**Kick-off: base-axis motor for the heavy six-axis robot**

Plants that run these robots repair them at their own cost, and they need a motor for the base axis. It is a brushless servo motor with a pinion on its shaft, a holding brake and a resolver. We expect 4,000 a year. It is a middle-priced product: a stopped line costs the plant more than a small saving on the part.

**Duty.** 3 N m and 1,264 W at 4,020 rpm, reversing, with peaks of 45 N m for under a second. The inverter runs from 400 V mains with a 600 V link. The brake must hold 22 N m with the power off and release on 24 V DC, less 10%. The robot's board feeds the resolver 7 V at 10 kHz.

**Fit.**
- The gearbox has a 95 mm bore and four M10 threads on a 200 mm circle, at the corners of the motor's square.
- The pinion has 12 straight teeth, module 2, 20 degrees, profile shift 0.35. They lie 43 to 68 mm in front of the mounting face, in oil.
- Room behind that face is 200 x 200 mm and 280 mm deep. The M10 screws are reached from behind.
- The harness enters from the side through a gland cover with a 40 mm opening and two M5 screws 52 mm apart. No connector may stand outside.
- Mass is at most 25 kg, for one fitter and a simple hoist.

**Surroundings.** Up to 45 C, dust and splashes, no forced air.

**Repair.** The motor must come off its tight bore without prying. Fitters must be able to check from outside whether gear oil has passed the shaft, and to renew whatever keeps it out without disturbing the pinion.

**Our shop.** We build electric motors. We cannot finish gear teeth after hardening, and tooling must pay for itself on a few thousand motors a year.

---

## What the teeth do to the motor

Rated power is 3 N m x 421 rad/s = 1,263 W. The peak sizes the structure. On the 24 mm pitch circle, 45 N m gives 45 / 0.012 = 3,750 N, or 3,750 / cos 20 = 3,990 N square to the flank. It acts 55.5 mm in front of the mounting face.

With bearing centres 22.5 and 173.5 mm behind that face, the front bearing sees 3,990 x 229 / 151 = 6.1 kN and the rear one 2.1 kN. A 6207 in front carries about 15 kN static, so it takes the fixed position. A 6205 floats at the rear on a wave spring of 180 N.

## Fitting it into 280 mm

| Choice | Taken | Alternative | Why it loses |
|---|---|---|---|
| Active part | 95 mm bore, 74 mm stack | 75 mm bore | Same shear needs 74 x (95/75)² = 119 mm of stack; 249 mm behind the face becomes 294 |
| Brake | round the rear bearing's hub | in line with the bearing | adds at least 18 mm (bearing and spring) and a longer shaft |
| Body | one extruded section, sawn | cast housing | needs draft and a core through 140 mm, where the extrusion is the same section all along |
| Pinion | separate, pressed into the shaft | cut on the shaft | a 275 mm shaft would go through case hardening instead of a 64 mm piece |

The section is a 178 mm cylinder with four flat sides that end in lobes for the screws. Between the lobes the radius is at most 90 mm. An M10 head on the 200 circle starts at 92 mm, so a key passes straight along the body.

## Winding for 45 N m without a fan

Peak shear over the bore is 45 / (π/2 x 0.095² x 0.074) = 43 kPa; rated it is 2.9 kPa. Nine teeth carry one coil each, against twelve poles. These short coils stand only 19.4 mm out of the stack.

Each coil has 41 turns of 1.5 mm wire: 72 mm² of copper in 144 mm², and a 3.8 mm lane for the winding needle. I estimate 1.4 N m an ampere, so 2.1 A rated and about 33 A at peak, or 19 A/mm² for under a second. Three thermistors trip at 130 C, which the polyester slot liners bear.

The grooves in the housing add about 220 mm to its outline in still air. Their floors stay near the 89 mm radius, so they hardly thin the wall.

## Fits that carry torque

**Stator.** The housing is warmed to 160 C and shrunk over the stack, 0.25 mm tight. Aluminium outgrows steel by 11.4e-6 x 155 = 0.0018 mm/K, so the nominal grip lasts to 20 + 0.25/0.0018 = about 160 C. The loosest pair, 0.18 mm, would let go near 120 C if the housing got as hot as the stack. In service the housing is the cooler one, but this needs a hot test. If the housing can near 120 C before the thermistors trip, the sheets' tolerance must be narrowed.

The shrink distorts the end registers, so they are bored to 166 mm afterwards, true to the stator's bore.

**Rotor.** The core has no key. It is 0.017 to 0.108 mm tight on a 40 mm seat. I estimate 220 N m for the loosest core when hot, and a pressing force of up to 140 kN for the tightest. That is the price of leaving out the key.

**Pinion.** Its 20 mm shank sits 34 mm deep, 0.05 mm tight. The loosest, 0.032 mm, presses with about 100 MPa and at a friction of 0.1 carries 0.1 x 100 x π x 20²/2 x 31 = 195 N m. Bending at the mouth is 3,990 x 17.5 / 785 = 89 MPa. The highest nominal bending in the shaft that I find is at the front circlip groove: 3,990 x 69.5 / 3,528 = 79 MPa. Both places are notched, so both need a fatigue test. The teeth are hobbed with 0.1 mm of thinning and then hardened. Unground flanks will be noisier.

## A brake that holds when worn

Six springs of 184 N clamp a disc between two plates. A recess of 0.3 mm in each of its faces lets it rub only outside a circle of 80 mm, at a mean radius of 46.8 mm. New, at a friction of 0.35, it holds 2 x 0.35 x 1,104 x 0.0468 = 36 N m. At 0.25, with 0.13 mm of wear, the springs give 1,079 N in all and it holds 2 x 0.25 x 1,079 x 0.0468 = 25.2 N m. A flat disc would rub at 43.8 mm and hold 23.6 N m, which springs 7% weak would bring down to 22. Stronger springs would eat into the release at 21.6 V.

Three 12 mm sleeves set the air gap to 0.2 mm, within 0.09. The brake is for holding: it will slip under the drive's 45 N m.

## Keeping gear oil out, and seeing it

An O-ring seals the flange and a 35 x 52 x 7 fluororubber lip seal the shaft, at π x 0.035 x 67 = 7.4 m/s. The pinion is 29.4 mm over its tips and the collar behind it 34.85 mm, so the seal draws off over both.

Behind the seal is a closed room, then the sealed bearing. A 5 mm passage leads from the room to a G1/4 plug on the side.

## Leads and plugs

Phase and thermistor leads pass the brake and go through a bush in the rear shield; the brake leads have their own. Two plugs are tied to a bent guard over the resolver, inside the connection box. The power contacts are rated 41 A against 33. The box has the 40 mm side opening and two blind M5 threads, with a film blank for delivery.

## What each piece is made of

| Pieces | Material | Process and what it asks |
|---|---|---|
| Housing | 6063-T6 | extruded, sawn, bored: one section throughout |
| Shields, connection box | A356 | gravity die cast, machined: draft, 1 mm of stock |
| Lid | 5052-H32 | laser cut: flat |
| Stator and rotor sheets | M400-50A | progressive die; 148 of each per motor, 592,000 a year |
| End insulators | PBT-GF30 V0 | moulded, one shape for both ends |
| Slot wedges | PBT-GF30 V0 | extruded profile, cut to length |
| Slot liners, label, blank | PET | die cut |
| Box gasket | foam | die cut |
| Shaft | 42CrMo4 | turned, seal track hardened, seats ground |
| Pinion | 16MnCr5 | turned, hobbed, case hardened, shank ground |
| Balance plates | brass C360 | turned |
| Brake body | S235 | turned, milled |
| Armature, counterplate | S235 | laser cut, ground |
| Bearing plate | S235 | laser cut |
| Friction disc | phenolic (bakelite) | hot pressed with its recesses, faced |
| Brake hub | C45 | turned, broached, hobbed |
| Brake springs | spring steel | coiled |
| Sleeves, resolver cap and clamps | 11SMnPb30 | turned |
| Resolver guard | DX51D | laser cut, bent |

Bearings, seals, magnets, resolver, brake coil, plugs and fasteners are bought.

## Assembly and repair

1. Weld, insulate, wind and impregnate the stator; shrink the housing on; bore and tap both ends.
2. Build the brake on the rear shield and close the rear end.
3. Build the rotor with its front shield. Lower it in on a mandrel and two guide rods, against the magnets' pull, with the brake released.
4. Fit and zero the resolver, then plugs, box and lid.

Two of the four flange holes are tapped M14 for jacking screws, and still pass M10. There the 16 mm head bears on a rim only 1 mm wide, so it needs a hard washer, whose pressure on the casting has to be worked out. Renewing the brake means taking off the rear end and setting the resolver again. The pinion is pressed into a blind bore and is not a field spare.

## Check against the brief

| Target | Verdict |
|---|---|
| 3 N m, 1,264 W, 4,020 rpm at 45 C, no fan | to be tested in a heat run |
| 45 N m peak | bearings hold; current, fatigue and hot stator grip to be tested |
| Brake 22 N m | to be tested; 25.2 N m by calculation, worn and at a friction of 0.25, leaves 13% for spring and friction scatter. Springs 13% weak would use that up, and an arm that slips can hit a fitter. Before release, spring force and friction need lower limits that together keep 22 N m |
| Release at 24 V less 10% | to be tested hot and worn, across 0.33 mm. A new gap of 0.29 mm leaves only 0.04 mm of that for wear, so the limit must be set on the gap |
| 200 x 200 x 280 mm | met: about 178 x 178 x 249 |
| 25 kg | met: 22.4 kg |
| 600 V link | to be tested; I estimate 345 V between lines at rated speed |
| Resolver on 7 V, 10 kHz | met: bought to that rating |
| No connector outside | met: both plugs lie inside the box |
| Gearbox, pinion and gland interfaces | met: 95 h6 spigot, four holes on 200 mm, teeth 43 to 68 mm in front, M5 threads 52 mm apart; the side opening's mouth is cast at 41 mm, which draft narrows to 41 - 0.6 = 40.4 mm at its inner edge. A mouth of 40 mm would leave about 39.4 mm there |
| M10 screws reached from behind | met: 2 mm beside the head |
| Removal without prying | met: two M14 jacking threads; each screw needs a pad under it, as it stands over one of the gearbox's M10 threads |
| Oil check from outside | missed: one plug opens the room behind the seal, but a small leak may lie below the passage; with the pinion down, about 18 ml can. The passage must leave the room at its lowest point as the motor sits on the robot. The buyer has to tell us how it sits, and the answer may move the plug. With the pinion down that point lies inside the gearbox's bore, where no passage can come out; a flexible swab through the passage must then be shown to reach it |
| Seal renewed with pinion in place | met, with the motor off the robot |
| Dust and splashes | to be tested with the gland cover fitted; the film blank is for delivery only |
| Teeth not finished after hardening | met, at the price of noise |
| Middle price, tooling that pays for itself | not costed; parts, dies and moulds need quotes, set against 4,000 motors a year |

Still missing from the model that follows:
- Oil passage: holds up its release.

design.py (build123d, millimetres) builds the pieces and their assembly, and ends with product, the parts list, where each made piece names the folder of its shop programs. Its other words: bodies: what moves as one, the first standing still; joins: how the copies of a body hold; joints: a tree, each at 0 in the pose drawn; after: joints that move first; stops: copies that meet at the end of a range; springs: their two ends; cables: drawn only; order: each copy with the way it comes from, and how far; show: about six seconds of the product at work; part_of: the larger machine; in_place: wound, tied or threaded where it sits; yearly: how many are made in a year; spec: the ratings, loads, sizes and flows of such a product; drives: what moves each axis; tolerances: datums, sizes and fits that matter, by piece. Part 1 of 3:

FILE: design.py
"""Axis-1 servo motor of a heavy industrial robot, with pinion, holding brake and resolver.

Each piece is built about the motor's axis as its z, which runs from the pinion to the lid; its y is up.
"""
import math
from functools import cache

from build123d import *


# Section of the body: a cylinder with four flat sides that end in lobes
HALF = 89
LOBE_X, LOBE_Y, LOBE_R = 45, 80, 9
FLANK = LOBE_X + LOBE_R
ROOT_R = 3
GROOVE_FIRST, GROOVE_PITCH, GROOVE_W = 19, 6, 3.8
GROOVE_DEPTHS = (2, 3.5, 5, 6)
GROOVE_R = 0.8
MARK_Y, MARK_W, MARK_DEPTH = 77, 4, 0.5

# Lengths, and the stations that they give from the mounting face
FRONT_L, HOUSING_L, REAR_L, BOX_L, LID_T = 34, 140, 17, 51.5, 3
HOUSING_Z = FRONT_L
REAR_Z = HOUSING_Z + HOUSING_L
DECK_Z = REAR_Z + REAR_L
LID_Z = DECK_Z + BOX_L

# Gravity die castings; a foundry also heat treats them to T6
STOCK, DRAFT_OUT, DRAFT_IN, CAST_R = 1, 0.9, 2, 1.5
LEAD = 0.5

# Flange: holes on a circle of 200 for M10, spigot 95 h6
BOLT_CIRCLE, BOLT_HOLE, JACK_THREAD, SEAT_D = 200, 12, 14, 22
EAR_R, EAR_T, EAR_KINK = 12.5, 14, 47
SHOULDER_FLANK, SHOULDER_R, SHOULDER_END = 59, 4, 28
SPIGOT_D, SPIGOT_L = 95, 10
FLANGE_RING, CORD = 102, 3  # O-ring 102 x 3
CORD_GROOVE_W, CORD_GROOVE_DEPTH = 4, 2.3
FRONT_POCKET_W, FRONT_POCKET_L = 19, 24
PORT_Z, PORT_THREAD, PORT_PITCH, PORT_DRILL, PLUG_L, PLUG_AF = 10, 13.16, 1.337, 11.8, 10, 7  # G1/4, for a DIN 906 plug with sealant; its taper is left out
PORT_DEPTH, PORT_THREAD_L, PASSAGE_D, PASSAGE_L = 15, 12.5, 5, 58

# Inside of the shields
REGISTER_D, REGISTER_L, REGISTER_PLAY, SHIELD_BORE = 166, 7, 0.04, 156
REGISTER_CORD, REGISTER_GROOVE_D, REGISTER_GROOVE_W, REGISTER_GROOVE_AT = 2, 163, 2.7, 2
WEB_T, RIB_T, RIB_TOP = 7, 5, 21
LOBE_CORE_D, LOBE_CORE_L = 11, 22
SEAL_D, SEAL_W, SEAL_STOP_D = 52, 7, 48
SEAL_Z = -SPIGOT_L + 1
LEAK_ROOM_D, HUB_D = 64, 84
FRONT_BEARING, FRONT_BEARING_Z = (35, 72, 17), 14  # 6207
REAR_BEARING, REAR_BEARING_Z = (25, 52, 15), 166  # 6205
BEARING_LAND, BEARING_BALL = 0.16, 0.15  # a ring's thickness and a ball's radius, as shares of outside less bore
PLATE_Z = FRONT_BEARING_Z + FRONT_BEARING[2]
PLATE_D, PLATE_T, PLATE_CIRCLE, PLATE_BOSS_D = 96, 4, 85, 12
PLATE_NIP = 0.2  # more than the 0.12 by which a 6207 may be narrow
DOWEL_D, DOWEL_L, DOWEL_SEAT, DOWEL_HOLE, DOWEL_DEPTH = 5, 12, 4.98, 5.2, 7
REAR_HUB_D, REAR_SHAFT_HOLE, FLOAT_PLAY = 62, 40, 0.02
CREEP_CORD, CREEP_GROOVE_D, CREEP_GROOVE_W = 1.5, 54.4, 2  # an O-ring keeps the floating outer ring from creeping round
WAVE_D, WAVE_BORE, WAVE_T, WAVES = 51, 42, 0.7, 3
WAVE_FREE, WAVE_GAP = 4.4, 3  # 129 N/mm: 180 N of preload, and 125 to 220 N over all tolerances, cold or hot
REAR_POCKET_W, REAR_POCKET_FLOOR = 16, 7.5
BUSH_AT, BUSH_D, BUSH_BORE, BUSH_GRIP = (0, 70), 14, 12, 0.4
EARTH_AT = (-48, 52)

# Housing
RAW_BORE, MOUTH_FLARE, MOUTH_L = 152, 0.8, 1.5
STATOR_SHRINK = 0.25
REGISTER_STOCK = 0.25  # a side, until the stator is in: the shrink widens the front register and narrows the rear one
STATOR_KEY, STATOR_KEY_PLAY = (5, 5, 56), 0.3  # DIN 6885 A; it only clocks the leads to their bush, and carries no torque
FRONT_THREAD_L, REAR_THREAD_L = 23, 20
PLATE_THREAD_L, BOX_THREAD_L, LID_THREAD_L = 12, 11.5, 10.5

# Connection box and lid
BOX_WAIST, BOX_DRAFT = 90, 0.7
SLOPE_START, SLOPE_X, SLOPE_R = 25, 67, 5
SLOPE_POCKET_AT, SLOPE_POCKET_D, SLOPE_POCKET_FLOOR = (83, 40), 10, 27
GLAND_FACE, GLAND_FACE_W = 86, 74
OPENING_D, GLAND_HOLE_PITCH = 41, 52  # the opening's mouth as cast: draft leaves 40.4 at its inner edge
GLAND_THREAD_L, GLAND_BOSS_W, GLAND_BOSS_H = 9, 11, 15  # blind M5 for the harness's gland cover
BLANK_W, BLANK_H, BLANK_T = 46, 64, 0.8
LID_MIDDLE_X, LID_SCREW_L = 61, 12
ROOM_R, ROOM_X, ROOM_DRAFT, RIM_X, CEILING_Z = 82.5, 80, 1.4, 59.5, 34
BOX_SCREW_AT, BOX_BOSS_R, BOX_WELL_D, BOX_WELL_FLOOR = (28, 69), 9, 12, 10
SEAM, GASKET_T, FEET_R = 0.55, 0.8, 78  # the box stands on four feet, which leave a seam that squeezes its gasket
LID_RING_R, LID_RING_X, LID_RING_Y, LID_RING_DETOUR = 85.5, (-82.5, 63.3), 84.8, 7.5  # O-ring 169.5 x 3
LABEL_L, LABEL_H, LABEL_T, LABEL_Z = 51, 29, 0.2, 109

# Pinion and the shaft's nose
MODULE, TEETH, SHIFT, BACKLASH = 2, 12, 0.35, 0.1  # hobbed with backlash, where a gear shop would grind the flanks after hardening
PINION_Z, PINION_W, NECK_D, NECK_L = -68, 25, 19.5, 5
NOSE_Z = PINION_Z + PINION_W + NECK_L
TRACK_UNDER = 0.15  # collar and seal track lie this far under 35, within the seal's h11: bearing and seal pass over them, and the seal is changed with the pinion in place
TRACK_D = FRONT_BEARING[0] - TRACK_UNDER
COLLAR_L, COLLAR_EDGE = 10, 2
WAIST_D, TRACK_Z, LIP_LEAD = 31, -14, 25  # the press tool grips the waist behind the collar; the seal's lip climbs out of it at this angle
SHANK_D, SHANK_L, SHANK_GRIP, SHANK_DRILL = 20, 34, 0.05, 16
CENTRE_D = 4  # the pinion is hobbed and ground on the same centres

# Stator
SHEET_T, SHEETS, STACK_Z = 0.5, 148, 46
STACK_L = SHEETS * SHEET_T
STACK_END = STACK_Z + STACK_L
STATOR_D, STATOR_BORE, SLOTS = 155, 95, 9
TOOTH_W, SHOE_BACK, SHOE_TIP, SLOT_MOUTH, YOKE_BACK = 16, 50.5, 2, 4, 66
PEG_CIRCLE, PEG_HOLE, WELD_NOTCH_D = 143, 4, 4
LINER_T, INSULATOR_T, INSULATOR_D, INSULATOR_BORE = 0.25, 2.5, 150, 96
CREEPAGE, CROWN_R, CROWN_CORE = 4, 2, 10  # the liners stand this far out of the stack; the wire then turns over a round crown
CROWN_H = CREEPAGE + CROWN_R
COIL_FROM, COIL_TO, COIL_GAP = 52, 65, 2  # leaves a lane of 3.8 between two coils for the winding needle, 3.2 wide
WEDGE_T, WEDGE_W = 1.2, 14
CHEEK_T, LINER_PLAY, RIM_H = 1.6, 0.05, 11
CHEEKS = ((COIL_FROM - 1, TOOTH_W - 0.6, 11), (YOKE_BACK + 0.9, 34, 17))  # place along the tooth, width, height

# Rotor
POLES, CORE_FLAT, CORE_BORE, CORE_GRIP = 12, 41, 40, 0.06
CORE_HOLE_D, CORE_HOLE_CIRCLE = 6, 61
MAGNET_W, MAGNET_H, MAGNET_FACE_R = 19, 5, 17.7
MAGNET_SIDE_PLAY, MAGNET_END_PLAY = 0.15, 0.2  # at each side and end
MAGNET_L = STACK_L / 2 - 2 * MAGNET_END_PLAY
ROTOR_D = 2 * (CORE_FLAT + MAGNET_H)
BALANCE_T, BAND_T = 5, 0.5
SHAFT_COLLAR_D, SHAFT_STEP_D, BEARING_GRIP = 44, 36, 0.01
HUB_SEAT_D, HUB_Z, HUB_L, HUB_PLAY = 30, 144, 16, 0.02
KEY_W, KEY_H, KEY_L, KEY_DEPTH, KEY_HUB_DEPTH, KEY_PLAY = 8, 7, 14, 4, 3.3, 0.02  # DIN 6885 A
CLIP_T, CLIP_GROOVE_W, FRONT_GROOVE_D, HUB_GROOVE_D = 1.5, 1.6, 33, 28.6  # DIN 471
SHAFT_NECK_D, STUB_PLAY, STUB_SHORT = 22, 0.02, 2
END_THREAD, END_THREAD_L, END_CENTRE_D = 6, 14, 7  # a tapped centre: it takes the guide mandrel, then the resolver's screw
STUB_KEY, STUB_KEY_DEPTH = (4, 4, 12), 2.5  # DIN 6885 A

# Brake
BRAKE_D, BRAKE_L, BRAKE_CIRCLE, BRAKE_PLAY = 132, 22, 118, 0.12
BRAKE_SEAT_Z = DECK_Z - WEB_T
BRAKE_Z = BRAKE_SEAT_Z - BRAKE_L
BRAKE_COIL_IN, BRAKE_COIL_OUT, BRAKE_COIL_DEPTH = 82, 104, 16  # 690 ampere turns cold; hot and at 21.6 V the coil pulls the armature in across 0.33, the limit of wear
AIR_GAP, ARMATURE_T, DISC_T, COUNTER_T, BRAKE_PLATE_BORE = 0.2, 5.8, 6, 4.8, 66
ARMATURE_Z = BRAKE_Z - AIR_GAP - ARMATURE_T
DISC_Z = ARMATURE_Z - DISC_T
COUNTER_Z = DISC_Z - COUNTER_T
DISC_D, SLEEVE_D, SLEEVE_BORE, SLEEVE_PLAY = 106, 10, 6.4, 0.2
RUB_BORE, RUB_RISE = 80, 0.3  # the disc rubs only outside this circle; inside it both faces lie back by more than the wear
SPLINE_MODULE, SPLINE_TEETH, SPLINE_PLAY = 2, 30, 0.1
HUB_LEAD, DISC_LEAD = 3.5, 1.5  # the sleeves keep the loose disc within about 2 of the axis, and these cones draw it onto the hub
SPRING_D, SPRING_WIRE, SPRING_COILS, SPRING_FITTED, SPRING_FREE, SPRING_POCKET = 10, 1.8, 6, 18.5, 24.2, 10.5
BRAKE_LEAD_ANGLE, BRAKE_LEAD_HOLE, BRAKE_BUSH_BORE = 90, 6, 4.2

# Resolver, guard and plugs
RESOLVER_D, RESOLVER_BODY_D, RESOLVER_L, RESOLVER_FLANGE, RESOLVER_SUNK = 52, 47, 22, 5, 3
RESOLVER_ROTOR_D, RESOLVER_BORE, RESOLVER_AIR, RESOLVER_PLAY = 32, 17, 0.5, 0.04
RESOLVER_Z = DECK_Z - RESOLVER_SUNK
RESOLVER_ROTOR_Z, RESOLVER_ROTOR_L = RESOLVER_Z + 1, RESOLVER_L - 2
CAP_Z = RESOLVER_ROTOR_Z + RESOLVER_ROTOR_L
SHAFT_END = CAP_Z - STUB_SHORT
STUB_KEY_Z = SHAFT_END - STUB_KEY[2] / 2 - 3
CAP_D, CAP_T, CAP_PILOT_L, CAP_PLAY, CAP_SINK_D = 24, 3.5, 1.5, 0.1, 13.44
CLAMP_D, CLAMP_FOOT_D, CLAMP_T, CLAMP_CIRCLE, CLAMP_NIP = 22, 12, 3, 70, 0.15
GUARD_T, GUARD_W, GUARD_SPAN, GUARD_H, GUARD_L, GUARD_SCREW_X = 2, 44, 96, 25, 132, 59
POWER_PLUG, POWER_PINS, POWER_PLUG_X = (32, 28, 18), (4, 2), -17
SIGNAL_PLUG, SIGNAL_PLUG_X = (18, 24, 10), 17
TIE_W, TIE_T = 4.8, 1.2

CLEARANCE = {4: 4.5, 5: 5.5, 6: 6.6, 8: 9, 10: 11}
PITCH = {4: 0.7, 5: 0.8, 6: 1, 8: 1.25, 10: 1.5, 14: 2}
BASE = (Align.CENTER, Align.CENTER, Align.MIN)
TOP = (Align.CENTER, Align.CENTER, Align.MAX)


def polar(r, angle):
    return r * math.cos(math.radians(angle)), r * math.sin(math.radians(angle))


def swung(point, angle):
    c, s = polar(1, angle)
    return (point[0] * c - point[1] * s, point[0] * s + point[1] * c, *point[2:])


def circle_of(d, count, start=0):
    return [polar(d / 2, start + 360 * k / count) for k in range(count)]


def four(x, y):
    return [(x, y), (-x, y), (-x, -y), (x, -y)]


def lean(length, angle):
    return length * math.tan(math.radians(angle))


QUARTERS = (0, 90, 180, 270)
MOUNT_HOLES = circle_of(BOLT_CIRCLE, 2, 135)
JACK_HOLES = circle_of(BOLT_CIRCLE, 2, 45)
FRONT_SCREWS = [swung((-LOBE_X, LOBE_Y), a) for a in QUARTERS]
FREE_LOBES = [swung((LOBE_X, LOBE_Y), a) for a in QUARTERS]
REAR_SCREWS = four(LOBE_Y, LOBE_X)
DOWEL_AT = (LOBE_X, LOBE_Y)
GLAND_SCREWS = [(-GLAND_FACE, side * GLAND_HOLE_PITCH / 2, BOX_L / 2) for side in (1, -1)]
LID_SCREWS = [*four(LOBE_X, LOBE_Y), (-LOBE_Y, LOBE_X), (-LOBE_Y, -LOBE_X), (LID_MIDDLE_X, 0)]
BOX_SCREWS = four(*BOX_SCREW_AT)
BOX_SCREW_ANGLES = [math.degrees(math.atan2(y, x)) for x, y in BOX_SCREWS]
SLOPE_POCKETS = [(SLOPE_POCKET_AT[0], side * SLOPE_POCKET_AT[1]) for side in (1, -1)]
PLATE_SCREWS = circle_of(PLATE_CIRCLE, 4, 45)
BRAKE_SPRINGS = circle_of(BRAKE_CIRCLE, 6)
BRAKE_SLEEVES = circle_of(BRAKE_CIRCLE, 3, 90)
BRAKE_MOUNTS = circle_of(BRAKE_CIRCLE, 3, 30)
BRAKE_LEAD_AT = polar((BRAKE_COIL_IN + BRAKE_COIL_OUT) / 4, BRAKE_LEAD_ANGLE)
CLAMP_SCREWS = circle_of(CLAMP_CIRCLE, 3)
GUARD_SCREWS = [(GUARD_SCREW_X, 0), (-GUARD_SCREW_X, 0)]
TOOTH_ANGLES = [30 + 360 * k / SLOTS for k in range(SLOTS)]
SLOT_ANGLES = [a + 180 / SLOTS for a in TOOTH_ANGLES]
PEGS = circle_of(PEG_CIRCLE, 3, TOOTH_ANGLES[0])
WELD_NOTCHES = [polar(STATOR_D / 2 + 1, a) for k, a in enumerate(TOOTH_ANGLES) if k % 3]
CORE_HOLES = circle_of(CORE_HOLE_CIRCLE, 6)
POLE_ANGLES = [360 * k / POLES for k in range(POLES)]


# Sketches that several pieces share

def outline(points, plane=Plane.XY):
    """A polygon; a corner's third number is its radius."""
    with BuildSketch(plane) as sketch:
        with BuildLine():
            Polyline(*[p[:2] for p in points], close=True)
        make_face()
        for x, y, r in [p for p in points if len(p) == 3]:
            fillet(sketch.vertices().sort_by_distance((x, y, 0))[0], r)
    return sketch.sketch


def section(points):
    """Half a section (radius, z), to be revolved."""
    return outline(points, Plane.XZ)


def bush_section(d, bore, length, lead=LEAD, edge=None):
    """A ring's section with all four edges broken; edge is a larger chamfer on the outer two."""
    r, b, edge = d / 2, bore / 2, edge or lead
    return [(b + lead, 0), (r - edge, 0), (r, edge), (r, length - edge), (r - edge, length), (b + lead, length), (b, length - lead), (b, lead)]


def discs(places, d, z=0):
    with BuildSketch(Plane.XY.offset(z)) as sketch:
        with Locations(*places):
            Circle(d / 2)
    return sketch.sketch


def lobed(z=0, inset=0, waist=HALF, flank=FLANK, crest=LOBE_R, fall=0):
    """The body's section. fall: how steeply the sides fall away toward the ears."""
    half, flank = HALF - inset, flank - inset
    drop = lean(flank - EAR_KINK, fall)
    corner = [(EAR_KINK, half), (flank, half - drop, crest - inset)] if fall else [(flank, half, crest - inset)]
    corner += [(flank, flank), *[(p[1], p[0], *p[2:]) for p in reversed(corner)]]
    with BuildSketch(Plane.XY.offset(z)) as sketch:
        Circle(waist - inset)
        Rectangle(2 * LOBE_Y, 2 * LOBE_Y, mode=Mode.INTERSECT)
        add(outline([swung(p, a) for a in QUARTERS for p in reversed(corner)]))
        roots = [v for v in sketch.vertices() if abs(math.hypot(v.X, v.Y) - waist + inset) < 0.01]
        fillet(roots, ROOT_R + inset)
    return sketch.sketch


def notches(places, angles, width, z):
    """Pockets round screw heads, open toward the given angles."""
    with BuildSketch(Plane.XY.offset(z)) as sketch:
        for place, angle in zip(places, angles):
            with Locations(Location(place, angle)):
                SlotCenterPoint((width / 2, 0), (width, 0), width)
    return sketch.sketch


def drilled(d, depth, thread=0, thread_depth=0):
    """A blind hole downward from z = 0 with the drill's point; a thread is drawn at its major diameter."""
    mouth = [(thread / 2, 0), (thread / 2, -thread_depth), (d / 2, -thread_depth)] if thread else [(d / 2, 0)]
    with BuildPart() as hole:
        revolve(section([(0, 0), *mouth, (d / 2, -depth), (0, -depth - lean(d / 2, 20))]), Axis.Z)
    return hole.part


def centre_hole(d):
    """A cone of 60 degrees downward from z = 0."""
    with BuildPart() as hole:
        revolve(section([(0, 0), (d / 2, 0), (0, -lean(d / 2, 60))]), Axis.Z)
    return hole.part


def tap_drill(thread):
    return round(thread - PITCH[thread] + 0.02, 1)


def tapped(thread, depth):
    return drilled(tap_drill(thread), depth + 3 * PITCH[thread], thread, depth)


def from_rear(places, z):
    return [Location((*p, z)) for p in places]


def from_front(places, z):
    return [Location((*p, z), (180, 0, 0)) for p in places]


def gear_outline(module, teeth, shift=0, thinner=0, tip=1, root=1.25):
    """Involute teeth of 20 degrees, one of them on +x: for each flank its points from root to tip."""
    pitch, angle = module * teeth / 2, math.radians(20)
    base, r_tip, r_root = pitch * math.cos(angle), pitch + module * (tip + shift), pitch - module * (root - shift)
    involute = lambda a: math.tan(a) - a
    thick = (module * (math.pi / 2 + 2 * shift * math.tan(angle)) - thinner) / (2 * pitch) + involute(angle)
    start = max(base, r_root)
    radii = [start + (r_tip - start) * (k / 4) ** 1.5 for k in range(5)]
    flank = [(r, math.degrees(thick - involute(math.acos(base / r)))) for r in radii]
    return ([(r_root, flank[0][1])] if r_root < base else []) + flank


def gear(module, teeth, z=0, **form):
    flank = gear_outline(module, teeth, **form)
    step, straight = 360 / teeth, len(flank) - 5
    with BuildSketch(Plane.XY.offset(z)) as sketch:
        with BuildLine():
            for k in range(teeth):
                up, down = [[polar(r, k * step + side * a) for r, a in flank] for side in (-1, 1)]
                for side in (up, down):
                    Spline(*side[straight:])
                    if straight:
                        Line(*side[:2])
                RadiusArc(up[-1], down[-1], -flank[-1][0])
                RadiusArc(down[0], polar(flank[0][0], (k + 1) * step - flank[0][1]), -flank[0][0])
        make_face()
    return sketch.sketch


def register_section(face, way):
    """Outside of a shield's register, from its tip to the face that it stands on."""
    r, groove, tip = (REGISTER_D - REGISTER_PLAY) / 2, REGISTER_GROOVE_D / 2, face + way * REGISTER_L
    near, far = face + way * REGISTER_GROOVE_AT, face + way * (REGISTER_GROOVE_AT + REGISTER_GROOVE_W)
    return [(r - LEAD, tip), (r, tip - way * LEAD), (r, far), (groove, far), (groove, near), (r, near), (r, face)]


# Front shield

EAR_CENTRE = polar(BOLT_CIRCLE / 2, 45)
EAR_FALL = math.degrees(math.atan2(HALF - EAR_CENTRE[1], EAR_CENTRE[0] - EAR_KINK)
                        - math.asin(EAR_R / math.dist((EAR_KINK, HALF), EAR_CENTRE)))
BEYOND = 1.5 * HALF


def flange_outline(z):
    tip = (HALF + lean(EAR_KINK, EAR_FALL)) / (1 + lean(1, EAR_FALL))
    corner = [(HALF, EAR_KINK), (tip, tip, EAR_R), (EAR_KINK, HALF)]
    return outline([swung(p, a) for a in QUARTERS for p in corner], Plane.XY.offset(z))


@cache
def front_cores():
    """What the die's front half forms: screw pockets, lobe cores and the seal's bore."""
    seal = SEAL_D / 2 - STOCK
    with BuildPart() as cores:
        extrude(notches(FRONT_SCREWS, [a + 90 for a in QUARTERS], FRONT_POCKET_W, -STOCK), FRONT_POCKET_L + STOCK, taper=DRAFT_IN)
        extrude(discs(FREE_LOBES, LOBE_CORE_D, -STOCK), LOBE_CORE_L, taper=DRAFT_IN)
        revolve(section([(0, -SPIGOT_L - STOCK), (seal + 0.2, -SPIGOT_L - STOCK), (seal - 0.2, SEAL_Z + SEAL_W - STOCK),
                         (SEAL_STOP_D / 2 - STOCK, SEAL_Z + SEAL_W - STOCK), (SEAL_STOP_D / 2 - STOCK - 0.1, 0), (0, 0)]), Axis.Z)
    return cores.part


@cache
def front_shield_casting():
    rear, tip, hub_end = FRONT_L + STOCK, FRONT_L + REGISTER_L + STOCK, PLATE_Z - PLATE_NIP + STOCK
    proud = lambda z: lean(z + STOCK, DRAFT_OUT) - 0.1
    bore, wall, seat = SHIELD_BORE / 2, REGISTER_D / 2 + STOCK, FRONT_BEARING[1] / 2 - STOCK
    with BuildPart() as shield:
        # Ears, and the shoulders that blend into the housing's lobes
        with BuildSketch(Plane.XY.offset(-STOCK)):
            Rectangle(2 * BEYOND, 2 * BEYOND)
        extrude(amount=EAR_T + 2 * STOCK)
        stations = ((EAR_T, SHOULDER_FLANK, SHOULDER_R), (SHOULDER_END, SHOULDER_FLANK, SHOULDER_R), (rear, FLANK + STOCK, LOBE_R - 1))
        loft([lobed(z, proud(z), HALF, flank, crest, EAR_FALL) for z, flank, crest in stations], ruled=True)
        extrude(flange_outline(-STOCK), FRONT_L + 2 * STOCK, taper=DRAFT_OUT, mode=Mode.INTERSECT)
        # Spigot and register
        extrude(discs([(0, 0)], SPIGOT_D + 2 * STOCK + 0.4, -STOCK), -SPIGOT_L, taper=DRAFT_IN)
        extrude(discs([(0, 0)], 2 * wall + 0.4, rear), REGISTER_L, taper=DRAFT_IN)
        # Room for the end turns, round the bearing's hub
        revolve(section([(0, tip), (bore, tip), (bore - lean(tip - WEB_T, DRAFT_IN), WEB_T, 2 * CAST_R),
                         (HUB_D / 2 + lean(hub_end - WEB_T, DRAFT_IN), WEB_T, 2 * CAST_R), (HUB_D / 2, hub_end), (0, hub_end)]), Axis.Z, mode=Mode.SUBTRACT)
        extrude(discs(PLATE_SCREWS, PLATE_BOSS_D, hub_end), WEB_T - 1 - hub_end, taper=-DRAFT_IN)
        with BuildSketch(Plane.XY.offset(WEB_T - 1)):
            with PolarLocations((HUB_D / 2 + bore) / 2, 4, 45):
                Rectangle(bore - HUB_D / 2 + 6, RIB_T + 1)
        extrude(amount=RIB_TOP - WEB_T + 1, taper=DRAFT_IN)
        # Boss of the port and its passage
        with BuildSketch(Plane.XY.offset(WEB_T - 1)):
            with Locations((0, (HUB_D / 2 + bore) / 2)):
                Rectangle(PASSAGE_D + 7, bore - HUB_D / 2 + 6)
            with Locations((0, bore - 2)):
                Rectangle(PORT_THREAD + 8, 16)
        extrude(amount=PORT_Z + PORT_THREAD / 2 + 4 - WEB_T, taper=DRAFT_IN)
        # Leak room and bearing bore
        revolve(section([(0, 0), (LEAK_ROOM_D / 2 - 0.7, 0, CAST_R), (LEAK_ROOM_D / 2, FRONT_BEARING_Z + STOCK),
                         (seat - 0.4, FRONT_BEARING_Z + STOCK), (seat + 0.2, hub_end), (0, hub_end)]), Axis.Z, mode=Mode.SUBTRACT)
        add(front_cores(), mode=Mode.SUBTRACT)
        extrude(discs(MOUNT_HOLES + JACK_HOLES, BOLT_HOLE - 2 * STOCK, EAR_T + STOCK), -EAR_T - 2 * STOCK, taper=DRAFT_IN, mode=Mode.SUBTRACT)
    return shield.part


PORT_PLANE = Plane((0, HALF, PORT_Z), x_dir=(1, 0, 0), z_dir=(0, 1, 0))
FLANGE_GROOVE_D = FLANGE_RING + 1 + CORD_GROOVE_W  # the ring is stretched by 1, so that it stays in


def make_front_shield():
    spigot, seal, seat, stop = SPIGOT_D / 2, SEAL_D / 2, FRONT_BEARING[1] / 2, SEAL_STOP_D / 2
    tip, hub_end, ring = FRONT_L + REGISTER_L, PLATE_Z - PLATE_NIP, SHIELD_BORE / 2 - 4
    with BuildPart() as shield:
        add(front_shield_casting())
        # Turned: seal bore, spigot and mounting face; register, hub and bearing seat
        revolve(section([(0, 1), (stop, 1), (stop, SEAL_Z + SEAL_W), (seal, SEAL_Z + SEAL_W), (seal, -SPIGOT_L + LEAD), (seal + LEAD, -SPIGOT_L),
                         (spigot - 1, -SPIGOT_L), (spigot, 1 - SPIGOT_L), (spigot, 0), (BEYOND, 0), (BEYOND, -2 * SPIGOT_L), (0, -2 * SPIGOT_L)]), Axis.Z, mode=Mode.SUBTRACT)
        revolve(section([(0, FRONT_BEARING_Z), (seat, FRONT_BEARING_Z), (seat, hub_end - LEAD), (seat + LEAD, hub_end), (ring, hub_end), (ring, tip),
                         *register_section(FRONT_L, 1), (BEYOND, FRONT_L), (BEYOND, 2 * tip), (0, 2 * tip)]), Axis.Z, mode=Mode.SUBTRACT)
        with BuildSketch():
            Circle((FLANGE_GROOVE_D + CORD_GROOVE_W) / 2)
            Circle((FLANGE_GROOVE_D - CORD_GROOVE_W) / 2, mode=Mode.SUBTRACT)
        extrude(amount=CORD_GROOVE_DEPTH, mode=Mode.SUBTRACT)
        # Mounting holes with their seats; two take the jacking screws
        extrude(discs(MOUNT_HOLES, BOLT_HOLE), FRONT_L, mode=Mode.SUBTRACT)
        extrude(discs(JACK_HOLES, JACK_THREAD), FRONT_L, mode=Mode.SUBTRACT)
        extrude(discs(MOUNT_HOLES + JACK_HOLES, SEAT_D, EAR_T), FRONT_L, mode=Mode.SUBTRACT)
        extrude(discs(FRONT_SCREWS, CLEARANCE[10], FRONT_POCKET_L - 1), FRONT_L, mode=Mode.SUBTRACT)
        with Locations(*from_rear(PLATE_SCREWS, hub_end)):
            add(tapped(5, PLATE_THREAD_L), mode=Mode.SUBTRACT)
        with Locations(*from_rear([DOWEL_AT], FRONT_L)):
            add(drilled(DOWEL_HOLE, DOWEL_DEPTH), mode=Mode.SUBTRACT)
        with Locations(PORT_PLANE):
            add(drilled(PORT_DRILL, PORT_DEPTH, PORT_THREAD, PORT_THREAD_L), mode=Mode.SUBTRACT)
            Cylinder(PASSAGE_D / 2, PASSAGE_L, align=TOP, mode=Mode.SUBTRACT)
    return shield.part


# Housing

def stator_keyway(play):
    """The room of the key that lies half in the stator and half in the housing, behind the first tooth."""
    width, height, _ = STATOR_KEY
    return [swung((STATOR_D / 2 + x, y), TOOTH_ANGLES[0]) for x, y in four(height / 2 + play, (width + play) / 2)]


@cache
def housing_profile():
    with BuildSketch() as sketch:
        add(lobed())
        for k, depth in enumerate(GROOVE_DEPTHS):
            for side in (1, -1):
                x, w = side * (GROOVE_FIRST + k * GROOVE_PITCH), GROOVE_W / 2
                groove = [(x - w, HALF + 1), (x - w, HALF - depth, GROOVE_R), (x + w, HALF - depth, GROOVE_R), (x + w, HALF + 1)]
                with PolarLocations(0, 4):
                    add(outline(groove), mode=Mode.SUBTRACT)
        crests = [v for v in sketch.vertices() if abs(max(abs(v.X), abs(v.Y)) - HALF) < 0.01 and min(abs(v.X), abs(v.Y)) < LOBE_X - 1]
        fillet(crests, GROOVE_R)
        # A shallow groove along one lobe
        with Locations((-FLANK, MARK_Y)):
            RectangleRounded(2 * MARK_DEPTH, MARK_W, 0.4, mode=Mode.SUBTRACT)
        Circle(RAW_BORE / 2, mode=Mode.SUBTRACT)
        add(outline([(*p, 0.4) for p in stator_keyway(STATOR_KEY_PLAY)]), mode=Mode.SUBTRACT)
    return sketch.sketch


def make_housing():
    register, seat, shoulder, deep = REGISTER_D / 2, (STATOR_D - STATOR_SHRINK) / 2, STACK_Z - HOUSING_Z, REGISTER_L + 1
    with BuildPart() as housing:
        extrude(housing_profile(), HOUSING_L)
        # Registers as they are bored after shrinking, and the stator's seat with its shoulder
        revolve(section([(0, 0), (register + MOUTH_FLARE, 0), (register, MOUTH_L), (register, deep), (0, deep)]), Axis.Z, mode=Mode.SUBTRACT)
        revolve(section([(0, shoulder), (seat, shoulder), (seat, HOUSING_L - deep - 2), (seat + LEAD, HOUSING_L - deep), (register, HOUSING_L - deep),
                         (register, HOUSING_L - MOUTH_L), (register + MOUTH_FLARE, HOUSING_L), (0, HOUSING_L)]), Axis.Z, mode=Mode.SUBTRACT)
        with Locations(*from_front(FRONT_SCREWS, 0)):
            add(tapped(10, FRONT_THREAD_L), mode=Mode.SUBTRACT)
        with Locations(*from_rear(REAR_SCREWS, HOUSING_L)):
            add(tapped(8, REAR_THREAD_L), mode=Mode.SUBTRACT)
        with Locations(*from_front([DOWEL_AT], 0), *from_rear([DOWEL_AT], HOUSING_L)):
            add(drilled(DOWEL_SEAT, DOWEL_DEPTH), mode=Mode.SUBTRACT)
    return housing.part


# Rear shield; its origin lies in the face that meets the housing

REAR_SEAT = BRAKE_SEAT_Z - REAR_Z
REAR_HUB_END = REAR_BEARING_Z - 1 - REAR_Z
WAVE_Z = REAR_BEARING_Z + REAR_BEARING[2]
REAR_BORE_END = WAVE_Z + WAVE_GAP - REAR_Z
CREEP_Z = REAR_BEARING_Z + REAR_BEARING[2] / 2
CREEP_GROOVE = [CREEP_Z - REAR_Z + side * CREEP_GROOVE_W / 2 for side in (-1, 1)]
BRAKE_PILOT_D, REAR_BORE_D, NEST_D = REAR_HUB_D - BRAKE_PLAY, REAR_BEARING[1] + FLOAT_PLAY, RESOLVER_D + RESOLVER_PLAY


def rear_pockets(z=0):
    """Round the heads of the rear screws, open at the lobes' corners."""
    with BuildSketch(Plane.XY.offset(z)) as sketch:
        with Locations(*four(LOBE_Y + REAR_POCKET_W / 2, LOBE_X + REAR_POCKET_W / 2)):
            RectangleRounded(2 * REAR_POCKET_W, 2 * REAR_POCKET_W, REAR_POCKET_W / 2)
    return sketch.sketch


@cache
def rear_room():
    """What the die's front half forms inside the rear shield."""
    tip, bore, hub, seat = -REGISTER_L - STOCK, SHIELD_BORE / 2, REAR_HUB_D / 2 + STOCK, REAR_BEARING[1] / 2 - STOCK
    pad, web, hub_end, hole = REAR_SEAT - STOCK, REAR_SEAT + 1, REAR_HUB_END - STOCK, REAR_SHAFT_HOLE / 2 - STOCK
    with BuildPart() as room:
        revolve(section([(0, hub_end), (seat + 0.2, hub_end), (seat - 0.5, REAR_BORE_END - STOCK), (hole + 0.1, REAR_BORE_END - STOCK),
                         (hole - 0.1, RESOLVER_Z - REAR_Z + STOCK), (0, RESOLVER_Z - REAR_Z + STOCK)]), Axis.Z)
        revolve(section([(hub - 0.2, hub_end), (hub + 0.5, pad), (BRAKE_D / 2, pad), (BRAKE_D / 2 + 1, web),
                         (bore - lean(web - tip, DRAFT_IN), web, CAST_R), (bore, tip), (bore, hub_end)]), Axis.Z)
        extrude(notches(BOX_SCREWS, BOX_SCREW_ANGLES, PLATE_BOSS_D, 0), web + 1, taper=-DRAFT_IN, mode=Mode.SUBTRACT)
    return room.part


@cache
def rear_shield_casting():
    with BuildPart() as shield:
        extrude(lobed(-STOCK), REAR_L + 2 * STOCK, taper=DRAFT_OUT + 0.3)
        extrude(discs([(0, 0)], REGISTER_D + 2 * STOCK + 0.4, -STOCK), -REGISTER_L, taper=DRAFT_IN)
        extrude(discs([(0, 0)], REAR_HUB_D + 4, 0), REAR_HUB_END - STOCK)
        add(rear_room(), mode=Mode.SUBTRACT)
        extrude(rear_pockets(REAR_L + STOCK), REAR_POCKET_FLOOR - REAR_L - STOCK, taper=DRAFT_IN + 1, mode=Mode.SUBTRACT)
        extrude(discs([(0, 0)], RESOLVER_D - 2 * STOCK, REAR_L + STOCK), -RESOLVER_SUNK, taper=DRAFT_IN + 3, mode=Mode.SUBTRACT)
    return shield.part


def make_rear_shield():
    hub, seat, hole, nest = BRAKE_PILOT_D / 2, REAR_BORE_D / 2, REAR_SHAFT_HOLE / 2, NEST_D / 2
    ring, floor = BRAKE_D / 2 + 1, RESOLVER_Z - REAR_Z
    with BuildPart() as shield:
        add(rear_shield_casting())
        # Turned: bearing bore, the brake's pilot and seat, register; the deck and the resolver's nest
        revolve(section([(0, REAR_L), (hole, REAR_L), (hole, REAR_BORE_END), (seat, REAR_BORE_END), (seat, REAR_HUB_END + LEAD), (seat + LEAD, REAR_HUB_END),
                         (hub - LEAD, REAR_HUB_END), (hub, REAR_HUB_END + LEAD), (hub, REAR_SEAT), (ring, REAR_SEAT), (ring, -REGISTER_L),
                         *register_section(0, -1), (BEYOND, 0), (BEYOND, -REAR_L), (0, -REAR_L)]), Axis.Z, mode=Mode.SUBTRACT)
        revolve(section([(0, floor), (nest, floor), (nest, REAR_L - LEAD), (nest + LEAD, REAR_L), (BEYOND, REAR_L), (BEYOND, 2 * REAR_L), (0, 2 * REAR_L)]), Axis.Z, mode=Mode.SUBTRACT)
        extrude(discs([(0, 0)], CREEP_GROOVE_D, CREEP_GROOVE[0]), CREEP_GROOVE_W, mode=Mode.SUBTRACT)
        extrude(discs(REAR_SCREWS, CLEARANCE[8]), REAR_L, mode=Mode.SUBTRACT)
        for places, d in ((BRAKE_MOUNTS, CLEARANCE[6]), ([BRAKE_LEAD_AT], BRAKE_LEAD_HOLE), ([BUSH_AT], BUSH_D), ([*CLAMP_SCREWS, *GUARD_SCREWS, EARTH_AT], 4)):
            extrude(discs(places, d, REAR_L), -WEB_T - 4, mode=Mode.SUBTRACT)
        with Locations(*from_rear(BOX_SCREWS, REAR_L)):
            add(tapped(5, BOX_THREAD_L), mode=Mode.SUBTRACT)
        with Locations(*from_front([DOWEL_AT], 0)):
            add(drilled(DOWEL_HOLE, DOWEL_DEPTH), mode=Mode.SUBTRACT)
    return shield.part


# Connection box, gasket, lid and blank

OPENING_PLANE = Plane((-GLAND_FACE, 0, BOX_L / 2), x_dir=(0, 0, 1), z_dir=(-1, 0, 0))
SLOPE_END = SLOPE_START + HALF - SLOPE_X


def room_outline(z=0):
    """The box's room, round the bosses of its own screws and the heads of the rear shield's."""
    with BuildSketch(Plane.XY.offset(z)) as sketch:
        Circle(ROOM_R)
        with Locations((-ROOM_X, 0)):
            Rectangle(HALF, 2 * HALF, align=(Align.MAX, Align.CENTER), mode=Mode.SUBTRACT)
        with Locations(*REAR_SCREWS):
            Circle(REAR_POCKET_W / 2 + 5.5, mode=Mode.SUBTRACT)
        add(notches(BOX_SCREWS, BOX_SCREW_ANGLES, 2 * BOX_BOSS_R, 0), mode=Mode.SUBTRACT)
        fillet(sketch.vertices(), 3)
    return sketch.sketch


@cache
def box_room():
    """What the die's front half forms inside the box."""
    top, under = BOX_L + STOCK, BOX_L - WEB_T
    with BuildPart() as room:
        extrude(room_outline(-STOCK), BOX_L + 2 * STOCK)
        draft([f for f in room.faces() if abs(f.normal_at().Z) < 0.5], Plane.XY.offset(-STOCK), ROOM_DRAFT)
        roof = [(RIM_X - 0.3, top + 1), (RIM_X, under), (RIM_X + 4, under), (HALF, under + RIM_X + 4 - HALF), (HALF, top + 1)]
        extrude(section(roof), HALF, both=True, mode=Mode.SUBTRACT)
        extrude(discs([(LID_MIDDLE_X, 0)], 2 * LID_RING_DETOUR + CORD_GROOVE_W + 4, top), CEILING_Z - top, taper=DRAFT_IN, mode=Mode.SUBTRACT)
        # Bosses for the gland cover's threads, which run down from the rim and join the lobes
        with BuildSketch(Plane.XY.offset(BOX_L / 2 - GLAND_BOSS_W / 2)):
            with Locations(*[(x + GLAND_BOSS_H, y + math.copysign(GLAND_BOSS_W / 2, y)) for x, y, _ in GLAND_SCREWS]):
                RectangleRounded(GLAND_BOSS_H, 2 * GLAND_BOSS_W - 1, 2, align=(Align.MAX, Align.CENTER))
        extrude(amount=BOX_L, taper=-ROOM_DRAFT, mode=Mode.SUBTRACT)
        extrude(discs([*four(LOBE_X - 2, LOBE_Y + 0.5), *[(x, y) for x, y in REAR_SCREWS if x < 0]], LOBE_CORE_D - 1, -STOCK), CEILING_Z - 4, taper=DRAFT_IN)
    return room.part


@cache
def opening_slide():
    with BuildPart() as slide:
        with BuildSketch(OPENING_PLANE.offset(2)):
            Circle(OPENING_D / 2)
        extrude(amount=-12, taper=DRAFT_IN)
    return slide.part


@cache
def box_casting():
    top = BOX_L + STOCK
    with BuildPart() as box:
        extrude(lobed(-STOCK, waist=BOX_WAIST), BOX_L + 2 * STOCK, taper=BOX_DRAFT)
        slope = [(SLOPE_X - 0.1, top + 1), (SLOPE_X, SLOPE_END, 3), (HALF - 0.4, SLOPE_START + 0.4, SLOPE_R), (HALF + 0.5, SLOPE_START - 10), (HALF + 1, top + 1)]
        extrude(section(slope), HALF + 1, both=True, mode=Mode.SUBTRACT)
        extrude(discs(SLOPE_POCKETS, SLOPE_POCKET_D, SLOPE_POCKET_FLOOR), BOX_L, taper=-DRAFT_IN, mode=Mode.SUBTRACT)
        # Recess for the harness's gland cover
        with BuildSketch(Plane.XY.offset(-STOCK)):
            with Locations((-GLAND_FACE - 2 * STOCK, 0)):
                RectangleRounded(10, GLAND_FACE_W - 2, CAST_R, align=(Align.MAX, Align.CENTER))
        extrude(amount=BOX_L + 2 * STOCK, taper=-BOX_DRAFT, mode=Mode.SUBTRACT)
        add(box_room(), mode=Mode.SUBTRACT)
        add(opening_slide(), mode=Mode.SUBTRACT)
        extrude(discs(BOX_SCREWS, BOX_WELL_D, top), BOX_WELL_FLOOR - top, taper=ROOM_DRAFT, mode=Mode.SUBTRACT)
    return box.part


def lid_ring_outline(grow=0, z=0):
    """The line that the lid's O-ring follows, inside the screws."""
    with BuildSketch(Plane.XY.offset(z)) as sketch:
        Circle(LID_RING_R + grow)
        with Locations((sum(LID_RING_X) / 2, 0)):
            Rectangle(LID_RING_X[1] - LID_RING_X[0] + 2 * grow, 2 * (LID_RING_Y + grow), mode=Mode.INTERSECT)
        with Locations((LID_MIDDLE_X, 0)):
            Circle(LID_RING_DETOUR - grow, mode=Mode.SUBTRACT)
        fillet(sketch.vertices(), 7 + grow)
    return sketch.sketch


def make_connection_box():
    with BuildPart() as box:
        add(box_casting())
        Box(2 * BEYOND, 2 * BEYOND, BOX_L, align=BASE, mode=Mode.INTERSECT)
        add(ring(2 * BEYOND, 2 * FEET_R, SEAM), mode=Mode.SUBTRACT)
        with Locations(OPENING_PLANE):
            Box(2 * BOX_L, GLAND_FACE_W, 10, align=BASE, mode=Mode.SUBTRACT)
            with GridLocations(0, GLAND_HOLE_PITCH, 1, 2):
                add(tapped(5, GLAND_THREAD_L), mode=Mode.SUBTRACT)
        with BuildSketch(Plane.XY.offset(BOX_L)):
            add(lid_ring_outline(CORD_GROOVE_W / 2))
            add(lid_ring_outline(-CORD_GROOVE_W / 2), mode=Mode.SUBTRACT)
        extrude(amount=-CORD_GROOVE_DEPTH, mode=Mode.SUBTRACT)
        with Locations(*from_rear(LID_SCREWS, BOX_L), *from_rear(SLOPE_POCKETS, SLOPE_POCKET_FLOOR)):
            add(tapped(5, LID_THREAD_L), mode=Mode.SUBTRACT)
        extrude(discs(BOX_SCREWS, CLEARANCE[5]), BOX_WELL_FLOOR + 1, mode=Mode.SUBTRACT)
    return box.part


def make_box_gasket():  # closed-cell foam with an adhesive back
    with BuildPart() as gasket:
        with BuildSketch():
            add(lobed(inset=0.5))
            add(rear_pockets(), mode=Mode.SUBTRACT)
            add(room_outline(), mode=Mode.SUBTRACT)
            Circle(FEET_R + 1, mode=Mode.SUBTRACT)
        extrude(amount=GASKET_T)
    return gasket.part


def make_lid():
    with BuildPart() as lid:
        with BuildSketch() as sketch:
            add(lobed(inset=0.5, waist=BOX_WAIST))
            with Locations((SLOPE_X, 0)):
                Rectangle(HALF, 2 * HALF, align=(Align.MIN, Align.CENTER), mode=Mode.SUBTRACT)
            fillet(sketch.vertices().group_by(Axis.X)[-1], 3)
            add(discs(LID_SCREWS, CLEARANCE[5]), mode=Mode.SUBTRACT)
        extrude(amount=LID_T)
    return lid.part


BLANK_OUTLINE = [(sx * x, sy * y, r) for sx, sy, way in ((1, 1, 1), (-1, 1, -1), (-1, -1, 1), (1, -1, -1))
                 for x, y, r in ((BLANK_W / 2, 14.5, 38), (8.5, BLANK_H / 2, 18))[::way]]
LABEL_OUTLINE = [(x, y, 1) for x, y in four(LABEL_L / 2, LABEL_H / 2)]


def make_opening_blank():
    with BuildPart() as blank:
        extrude(outline(BLANK_OUTLINE), BLANK_T)
    return blank.part


def make_label():
    with BuildPart() as label:
        extrude(outline(LABEL_OUTLINE), LABEL_T)
    return label.part


# Shaft and pinion; the shaft's origin lies in the mounting face

PINION_TIP_D = MODULE * (TEETH + 2 + 2 * SHIFT)
FRONT_GROOVE_Z = FRONT_BEARING_Z - CLIP_GROOVE_W
HUB_GROOVE_Z = HUB_Z + HUB_L
# Each step of the shaft from the bearing's seat on: its diameter, and where it ends
SHAFT_STEPS = [(FRONT_BEARING[0] + BEARING_GRIP, PLATE_Z), (SHAFT_COLLAR_D, STACK_Z - BALANCE_T),
               (CORE_BORE + CORE_GRIP, STACK_END + BALANCE_T + 1), (SHAFT_STEP_D, HUB_Z), (HUB_SEAT_D - HUB_PLAY, REAR_BEARING_Z),
               (REAR_BEARING[0] + BEARING_GRIP, WAVE_Z + 1), (SHAFT_NECK_D, RESOLVER_ROTOR_Z), (RESOLVER_BORE - STUB_PLAY, SHAFT_END)]
COLLAR_END = NOSE_Z + COLLAR_L
WAIST_END = TRACK_Z - lean((TRACK_D - WAIST_D) / 2, 90 - LIP_LEAD)


def nose_section():
    """Collar, waist and seal track, up to the circlip's groove."""
    track, waist = TRACK_D / 2, WAIST_D / 2
    return [(track - COLLAR_EDGE, NOSE_Z), (track, NOSE_Z + 1.5 * COLLAR_EDGE), (track, COLLAR_END - LEAD), (track - LEAD, COLLAR_END),
            (waist, COLLAR_END), (waist, WAIST_END), (track, TRACK_Z), (track, FRONT_GROOVE_Z + CLIP_GROOVE_W / 2)]


def shaft_section():
    """The nose and the steps; each step behind the bearing has a lead-in at the end that faces away from the shoulder."""
    points = nose_section()
    start = points[-1][1]
    for d, end in SHAFT_STEPS:
        r = d / 2
        points += [(r - LEAD, start), (r, start + LEAD)] if start == PLATE_Z else [(r, start)]
        points += [(r, end - LEAD), (r - LEAD, end)] if end > PLATE_Z else [(r, end)]
        start = end
    return points


def keyway(seat_d, depth, z, width, length):
    """The floor of a keyway on +x."""
    with BuildSketch(Plane.YZ.offset(seat_d / 2 - depth)) as sketch:
        with Locations((0, z)):
            SlotOverall(length, width, rotation=90)
    return sketch.sketch


KEYWAYS = [(HUB_SEAT_D, KEY_DEPTH, HUB_Z + HUB_L / 2, KEY_W, KEY_L), (RESOLVER_BORE, STUB_KEY_DEPTH, STUB_KEY_Z, STUB_KEY[0], STUB_KEY[2])]


def make_shaft():
    with BuildPart() as shaft:
        revolve(section([(0, NOSE_Z), *shaft_section(), (0, SHAFT_END)]), Axis.Z)
        for z, d in ((FRONT_GROOVE_Z, FRONT_GROOVE_D), (HUB_GROOVE_Z, HUB_GROOVE_D)):
            revolve(section([(d / 2, z), (d, z), (d, z + CLIP_GROOVE_W), (d / 2, z + CLIP_GROOVE_W)]), Axis.Z, mode=Mode.SUBTRACT)
        with Locations(*from_front([(0, 0)], NOSE_Z)):  # the pinion's seat, on whose floor it stops
            add(drilled(SHANK_DRILL, SHANK_L + 3), mode=Mode.SUBTRACT)
            Cylinder(SHANK_D / 2, SHANK_L, align=TOP, mode=Mode.SUBTRACT)
            Cone(SHANK_D / 2, SHANK_D / 2 + LEAD, LEAD, align=TOP, mode=Mode.SUBTRACT)
        with Locations(*from_rear([(0, 0)], SHAFT_END)):
            add(tapped(END_THREAD, END_THREAD_L), mode=Mode.SUBTRACT)
            add(centre_hole(END_CENTRE_D), mode=Mode.SUBTRACT)
        for sizes in KEYWAYS:
            extrude(keyway(*sizes), KEY_H, mode=Mode.SUBTRACT)
    return shaft.part


PINION_L = PINION_W + NECK_L + SHANK_L


def pinion_section():
    """The neck is a relief for hob and wheel, and runs up gently to the shank."""
    tip, neck, shank, mouth = PINION_TIP_D / 2, NECK_D / 2, (SHANK_D + SHANK_GRIP) / 2, PINION_W + NECK_L
    return [(tip - 1.5, 0), (tip, 1.5), (tip, PINION_W - LEAD), (tip - LEAD, PINION_W), (neck, PINION_W, 1), (neck, mouth - 1.5), (shank, mouth + LEAD),
            (shank, PINION_L - 2), (shank - LEAD, PINION_L)]


def make_pinion():
    with BuildPart() as pinion:
        extrude(gear(MODULE, TEETH, shift=SHIFT, thinner=BACKLASH, tip=1.1), PINION_W)
        extrude(discs([(0, 0)], PINION_TIP_D + 1, PINION_W), NECK_L + SHANK_L)
        revolve(section([(0, 0), *pinion_section(), (0, PINION_L)]), Axis.Z, mode=Mode.INTERSECT)
        with Locations(*from_front([(0, 0)], 0), *from_rear([(0, 0)], PINION_L)):
            add(centre_hole(CENTRE_D), mode=Mode.SUBTRACT)
    return pinion.part


# Bought fasteners

def hexagon(af, z):
    with BuildSketch(Plane.XY.offset(z)) as sketch:
        RegularPolygon(af / 2, 6, major_radius=False)
    return sketch.sketch

def cap_screw(d, length, low=False):
    """ISO 4762, or DIN 7984 with its low head"""
    head, socket = {4: (7, 3), 5: (8.5, 4), 6: (10, 5), 8: (13, 6), 10: (16, 8)}[d]
    high, edge, socket = (0.7 * d, d / 5, socket - 1) if low else (d, d / 10, socket)
    with BuildPart() as screw:
        revolve(section([(0, -length), (d / 2 - 0.6, -length), (d / 2, 0.6 - length), (d / 2, 0), (head / 2, 0), (head / 2, high, edge), (0, high)]), Axis.Z)
        extrude(hexagon(socket, high), -0.55 * high, mode=Mode.SUBTRACT)
    return screw.part


def make_resolver_screw():
    """ISO 10642 M6 x 16"""
    with BuildPart() as screw:
        revolve(section([(0, -16), (2.4, -16), (3, -15.4), (3, 3 - CAP_SINK_D / 2), (CAP_SINK_D / 2, 0), (0, 0)]), Axis.Z)
        extrude(hexagon(4, 0), -2.5, mode=Mode.SUBTRACT)
    return screw.part


def make_brake_screw():
    """ISO 7380 M6 x 30"""
    with BuildPart() as screw:
        revolve(section([(0, -30), (2.4, -30), (3, -29.4), (3, 0), (5.25, 0), (5.25, 3.3, 2.7), (0, 3.3)]), Axis.Z)
        extrude(hexagon(4, 3.3), -2, mode=Mode.SUBTRACT)
    return screw.part


def ring(d, bore, length):
    with BuildPart() as part:
        with BuildSketch():
            Circle(d / 2)
            Circle(bore / 2, mode=Mode.SUBTRACT)
        extrude(amount=length)
    return part.part


def make_dowel():
    """ISO 2338"""
    with BuildPart() as pin:
        Cylinder(DOWEL_D / 2, DOWEL_L, align=BASE)
        chamfer(pin.edges().filter_by(GeomType.CIRCLE), LEAD)
    return pin.part


def make_port_plug():
    with BuildPart() as plug:
        Cylinder(PORT_THREAD / 2, PLUG_L, align=TOP)
        chamfer(plug.edges().filter_by(GeomType.CIRCLE), 0.6)
        extrude(hexagon(PLUG_AF, 0), -PLUG_L / 2, mode=Mode.SUBTRACT)
    return plug.part


def key(width, height, length):
    """DIN 6885 A, along z, standing on x = 0"""
    with BuildPart() as part:
        with BuildSketch(Plane.YZ):
            SlotOverall(length, width, rotation=90)
        extrude(amount=height)
    return part.part


def circlip(groove, width):
    """DIN 471, as it sits in its groove"""
    with BuildPart() as clip:
        with BuildSketch():
            with Locations((0, -0.6)):
                Circle(groove / 2 + width - 0.6)
            eyes = [polar(groove / 2 + 2.7, 90 + side * 13) for side in (1, -1)]
            add(discs(eyes, 5.2))
            add(discs(eyes, 2.5), mode=Mode.SUBTRACT)
            Circle(groove / 2, mode=Mode.SUBTRACT)
            Rectangle(3, groove, align=(Align.CENTER, Align.MIN), mode=Mode.SUBTRACT)
        extrude(amount=CLIP_T)
    return clip.part


# Bought bearings and seals

def bearing_inner(bore, d, w):
    """The inner ring, with the nine balls in one piece and no cage"""
    r, land, ball = bore / 2, bore / 2 + BEARING_LAND * (d - bore), BEARING_BALL * (d - bore)
    with BuildPart() as part:
        revolve(section([(r + LEAD, 0), (land, 0), (land, w), (r + LEAD, w), (r, w - LEAD), (r, LEAD)]), Axis.Z)
        with Locations((0, 0, w / 2)), PolarLocations((bore + d) / 4, 9):
            Sphere(ball)
    return part.part


def bearing_outer(bore, d, w):
    """The outer ring with both seals."""
    r, lip, land, ball = d / 2, bore / 2 + BEARING_LAND * (d - bore) + 0.2, d / 2 - BEARING_LAND * (d - bore), BEARING_BALL * (d - bore)
    side = [(land, 1.7), (lip, 1.7), (lip, 0.5), (land + 1, 0.5), (land + 1, 0), (r - LEAD, 0), (r, LEAD)]
    with BuildPart() as part:
        revolve(section([*side, *[(x, w - z) for x, z in reversed(side)]]), Axis.Z)
        with Locations((0, 0, w / 2)):
            Torus((bore + d) / 4, ball + 0.03, mode=Mode.SUBTRACT)
    return part.part


def make_wave_spring():
    """Pressed from WAVE_FREE to WAVE_GAP; drawn as it sits, 0.2 into each of its seats."""
    width, height = (WAVE_D - WAVE_BORE) / 2, WAVE_GAP + 0.4
    with BuildPart() as spring:
        for angle in range(5, 356, 5):
            rise = WAVE_GAP / 2 + (height - WAVE_T) / 2 * math.sin(math.radians(WAVES * angle))
            with BuildSketch(Plane((*polar((WAVE_D - width) / 2, angle), rise), x_dir=(*polar(1, angle), 0), z_dir=(*polar(1, angle + 90), 0))):
                Rectangle(width, WAVE_T)
        loft()
    return spring.part


def make_shaft_seal():
    """DIN 3760 A; the lip faces the oil."""
    r, lip = SEAL_D / 2 + 0.1, TRACK_D / 2 - 0.3
    with BuildPart() as seal:
        revolve(section([(r - 1.8, 0), (r, 0), (r, SEAL_W - 0.6), (r - 0.6, SEAL_W), (lip + 1.5, SEAL_W), (lip + 1.3, 4), (lip, 2), (lip + 1, 1),
                         (lip + 3.4, 1), (lip + 3.4, 3), (lip + 2.6, 4), (lip + 2.8, SEAL_W - 1.8), (r - 1.8, SEAL_W - 1.8)]), Axis.Z)
    return seal.part


def o_ring(bore, cord):
    with BuildPart() as part:
        Torus((bore + cord) / 2, cord / 2)
    return part.part


def make_lid_ring():  # a round ring, in the shape that its groove gives it
    path = lid_ring_outline().wire()
    with BuildPart() as part:
        with BuildSketch(Plane(path @ 0, z_dir=path % 0)):
            Circle(CORD / 2)
        sweep(path=path)
    return part.part


def make_bearing_plate():
    with BuildPart() as plate:
        with BuildSketch():
            Circle(PLATE_D / 2)
            Circle(LEAK_ROOM_D / 2, mode=Mode.SUBTRACT)
            add(discs(PLATE_SCREWS, CLEARANCE[5]), mode=Mode.SUBTRACT)
        extrude(amount=PLATE_T)
    return plate.part


# Stator: nine teeth with a coil each

HALF_SLOT = 180 / SLOTS


def slot_outline(shoe, shoe_tip, tooth, yoke, r):
    """A slot about +x, open to the bore. shoe and yoke are measured along the tooth beside it."""
    side = [(STATOR_BORE / 2 - 3, -SLOT_MOUTH / 2), (shoe_tip, -SLOT_MOUTH / 2, r), swung((shoe, tooth / 2, r), -HALF_SLOT), swung((yoke, tooth / 2, r), -HALF_SLOT)]
    return [*side, (yoke / polar(1, HALF_SLOT)[0], 0, r), *[(p[0], -p[1], *p[2:]) for p in reversed(side)]]


SLOT = slot_outline(SHOE_BACK, STATOR_BORE / 2 + SHOE_TIP, TOOTH_W, YOKE_BACK, 0.5)
WINDOW_W, WINDOW_L, WINDOW_R = TOOTH_W + 2 * LINER_T, STACK_L + 2 * CROWN_H, CROWN_R + LINER_T
LINER_L = STACK_L + 2 * CREEPAGE


def make_stator_lamination():
    with BuildPart() as sheet:
        with BuildSketch():
            Circle(STATOR_D / 2)
            Circle(STATOR_BORE / 2, mode=Mode.SUBTRACT)
            with PolarLocations(0, SLOTS, SLOT_ANGLES[0]):
                add(outline(SLOT), mode=Mode.SUBTRACT)
            add(discs(PEGS, PEG_HOLE), mode=Mode.SUBTRACT)
            add(discs(WELD_NOTCHES, WELD_NOTCH_D), mode=Mode.SUBTRACT)
            add(outline(stator_keyway(KEY_PLAY)), mode=Mode.SUBTRACT)
        extrude(amount=SHEET_T)
    return sheet.part


LINER_R = 2 * LINER_T
LINER_END = tuple(a + (b - a) / 10 for a, b in zip(SLOT[1][:2], SLOT[2][:2]))
LINER_PATH = [LINER_END, *[p[:2] for p in SLOT[2:7]], (LINER_END[0], -LINER_END[1])]


def beside(path, gap):
    """The corners of a path that runs so far to the left of the given one."""
    lefts = [Vector(a[1] - b[1], b[0] - a[0]).normalized() for a, b in zip(path, path[1:])]
    shifts = [(a + b) * (gap / (1 + a.dot(b))) for a, b in zip([lefts[0], *lefts], [*lefts, lefts[-1]])]
    return [(p[0] + s.X, p[1] + s.Y) for p, s in zip(path, shifts)]


def folded(path, thick, radius):
    """The section of a strip that lies to the left of a path, bent to an inner radius at each corner."""
    other = beside(path, thick)
    left = [(b[0] - a[0]) * (c[1] - b[1]) > (b[1] - a[1]) * (c[0] - b[0]) for a, b, c in zip(path, path[1:], path[2:])]
    right_side = [path[0], *[(*p, radius + thick * turn) for p, turn in zip(path[1:], left)], path[-1]]
    left_side = [other[0], *[(*p, radius + thick * (not turn)) for p, turn in zip(other[1:], left)], other[-1]]
    return right_side + left_side[::-1]


def make_slot_liner():
    """It covers the slot from lip to lip and stands out of both end insulators, which keeps the wire away from the stack's edges."""
    with BuildPart() as liner:
        extrude(outline(folded(LINER_PATH, LINER_T, LINER_R)), LINER_L)
    return liner.part
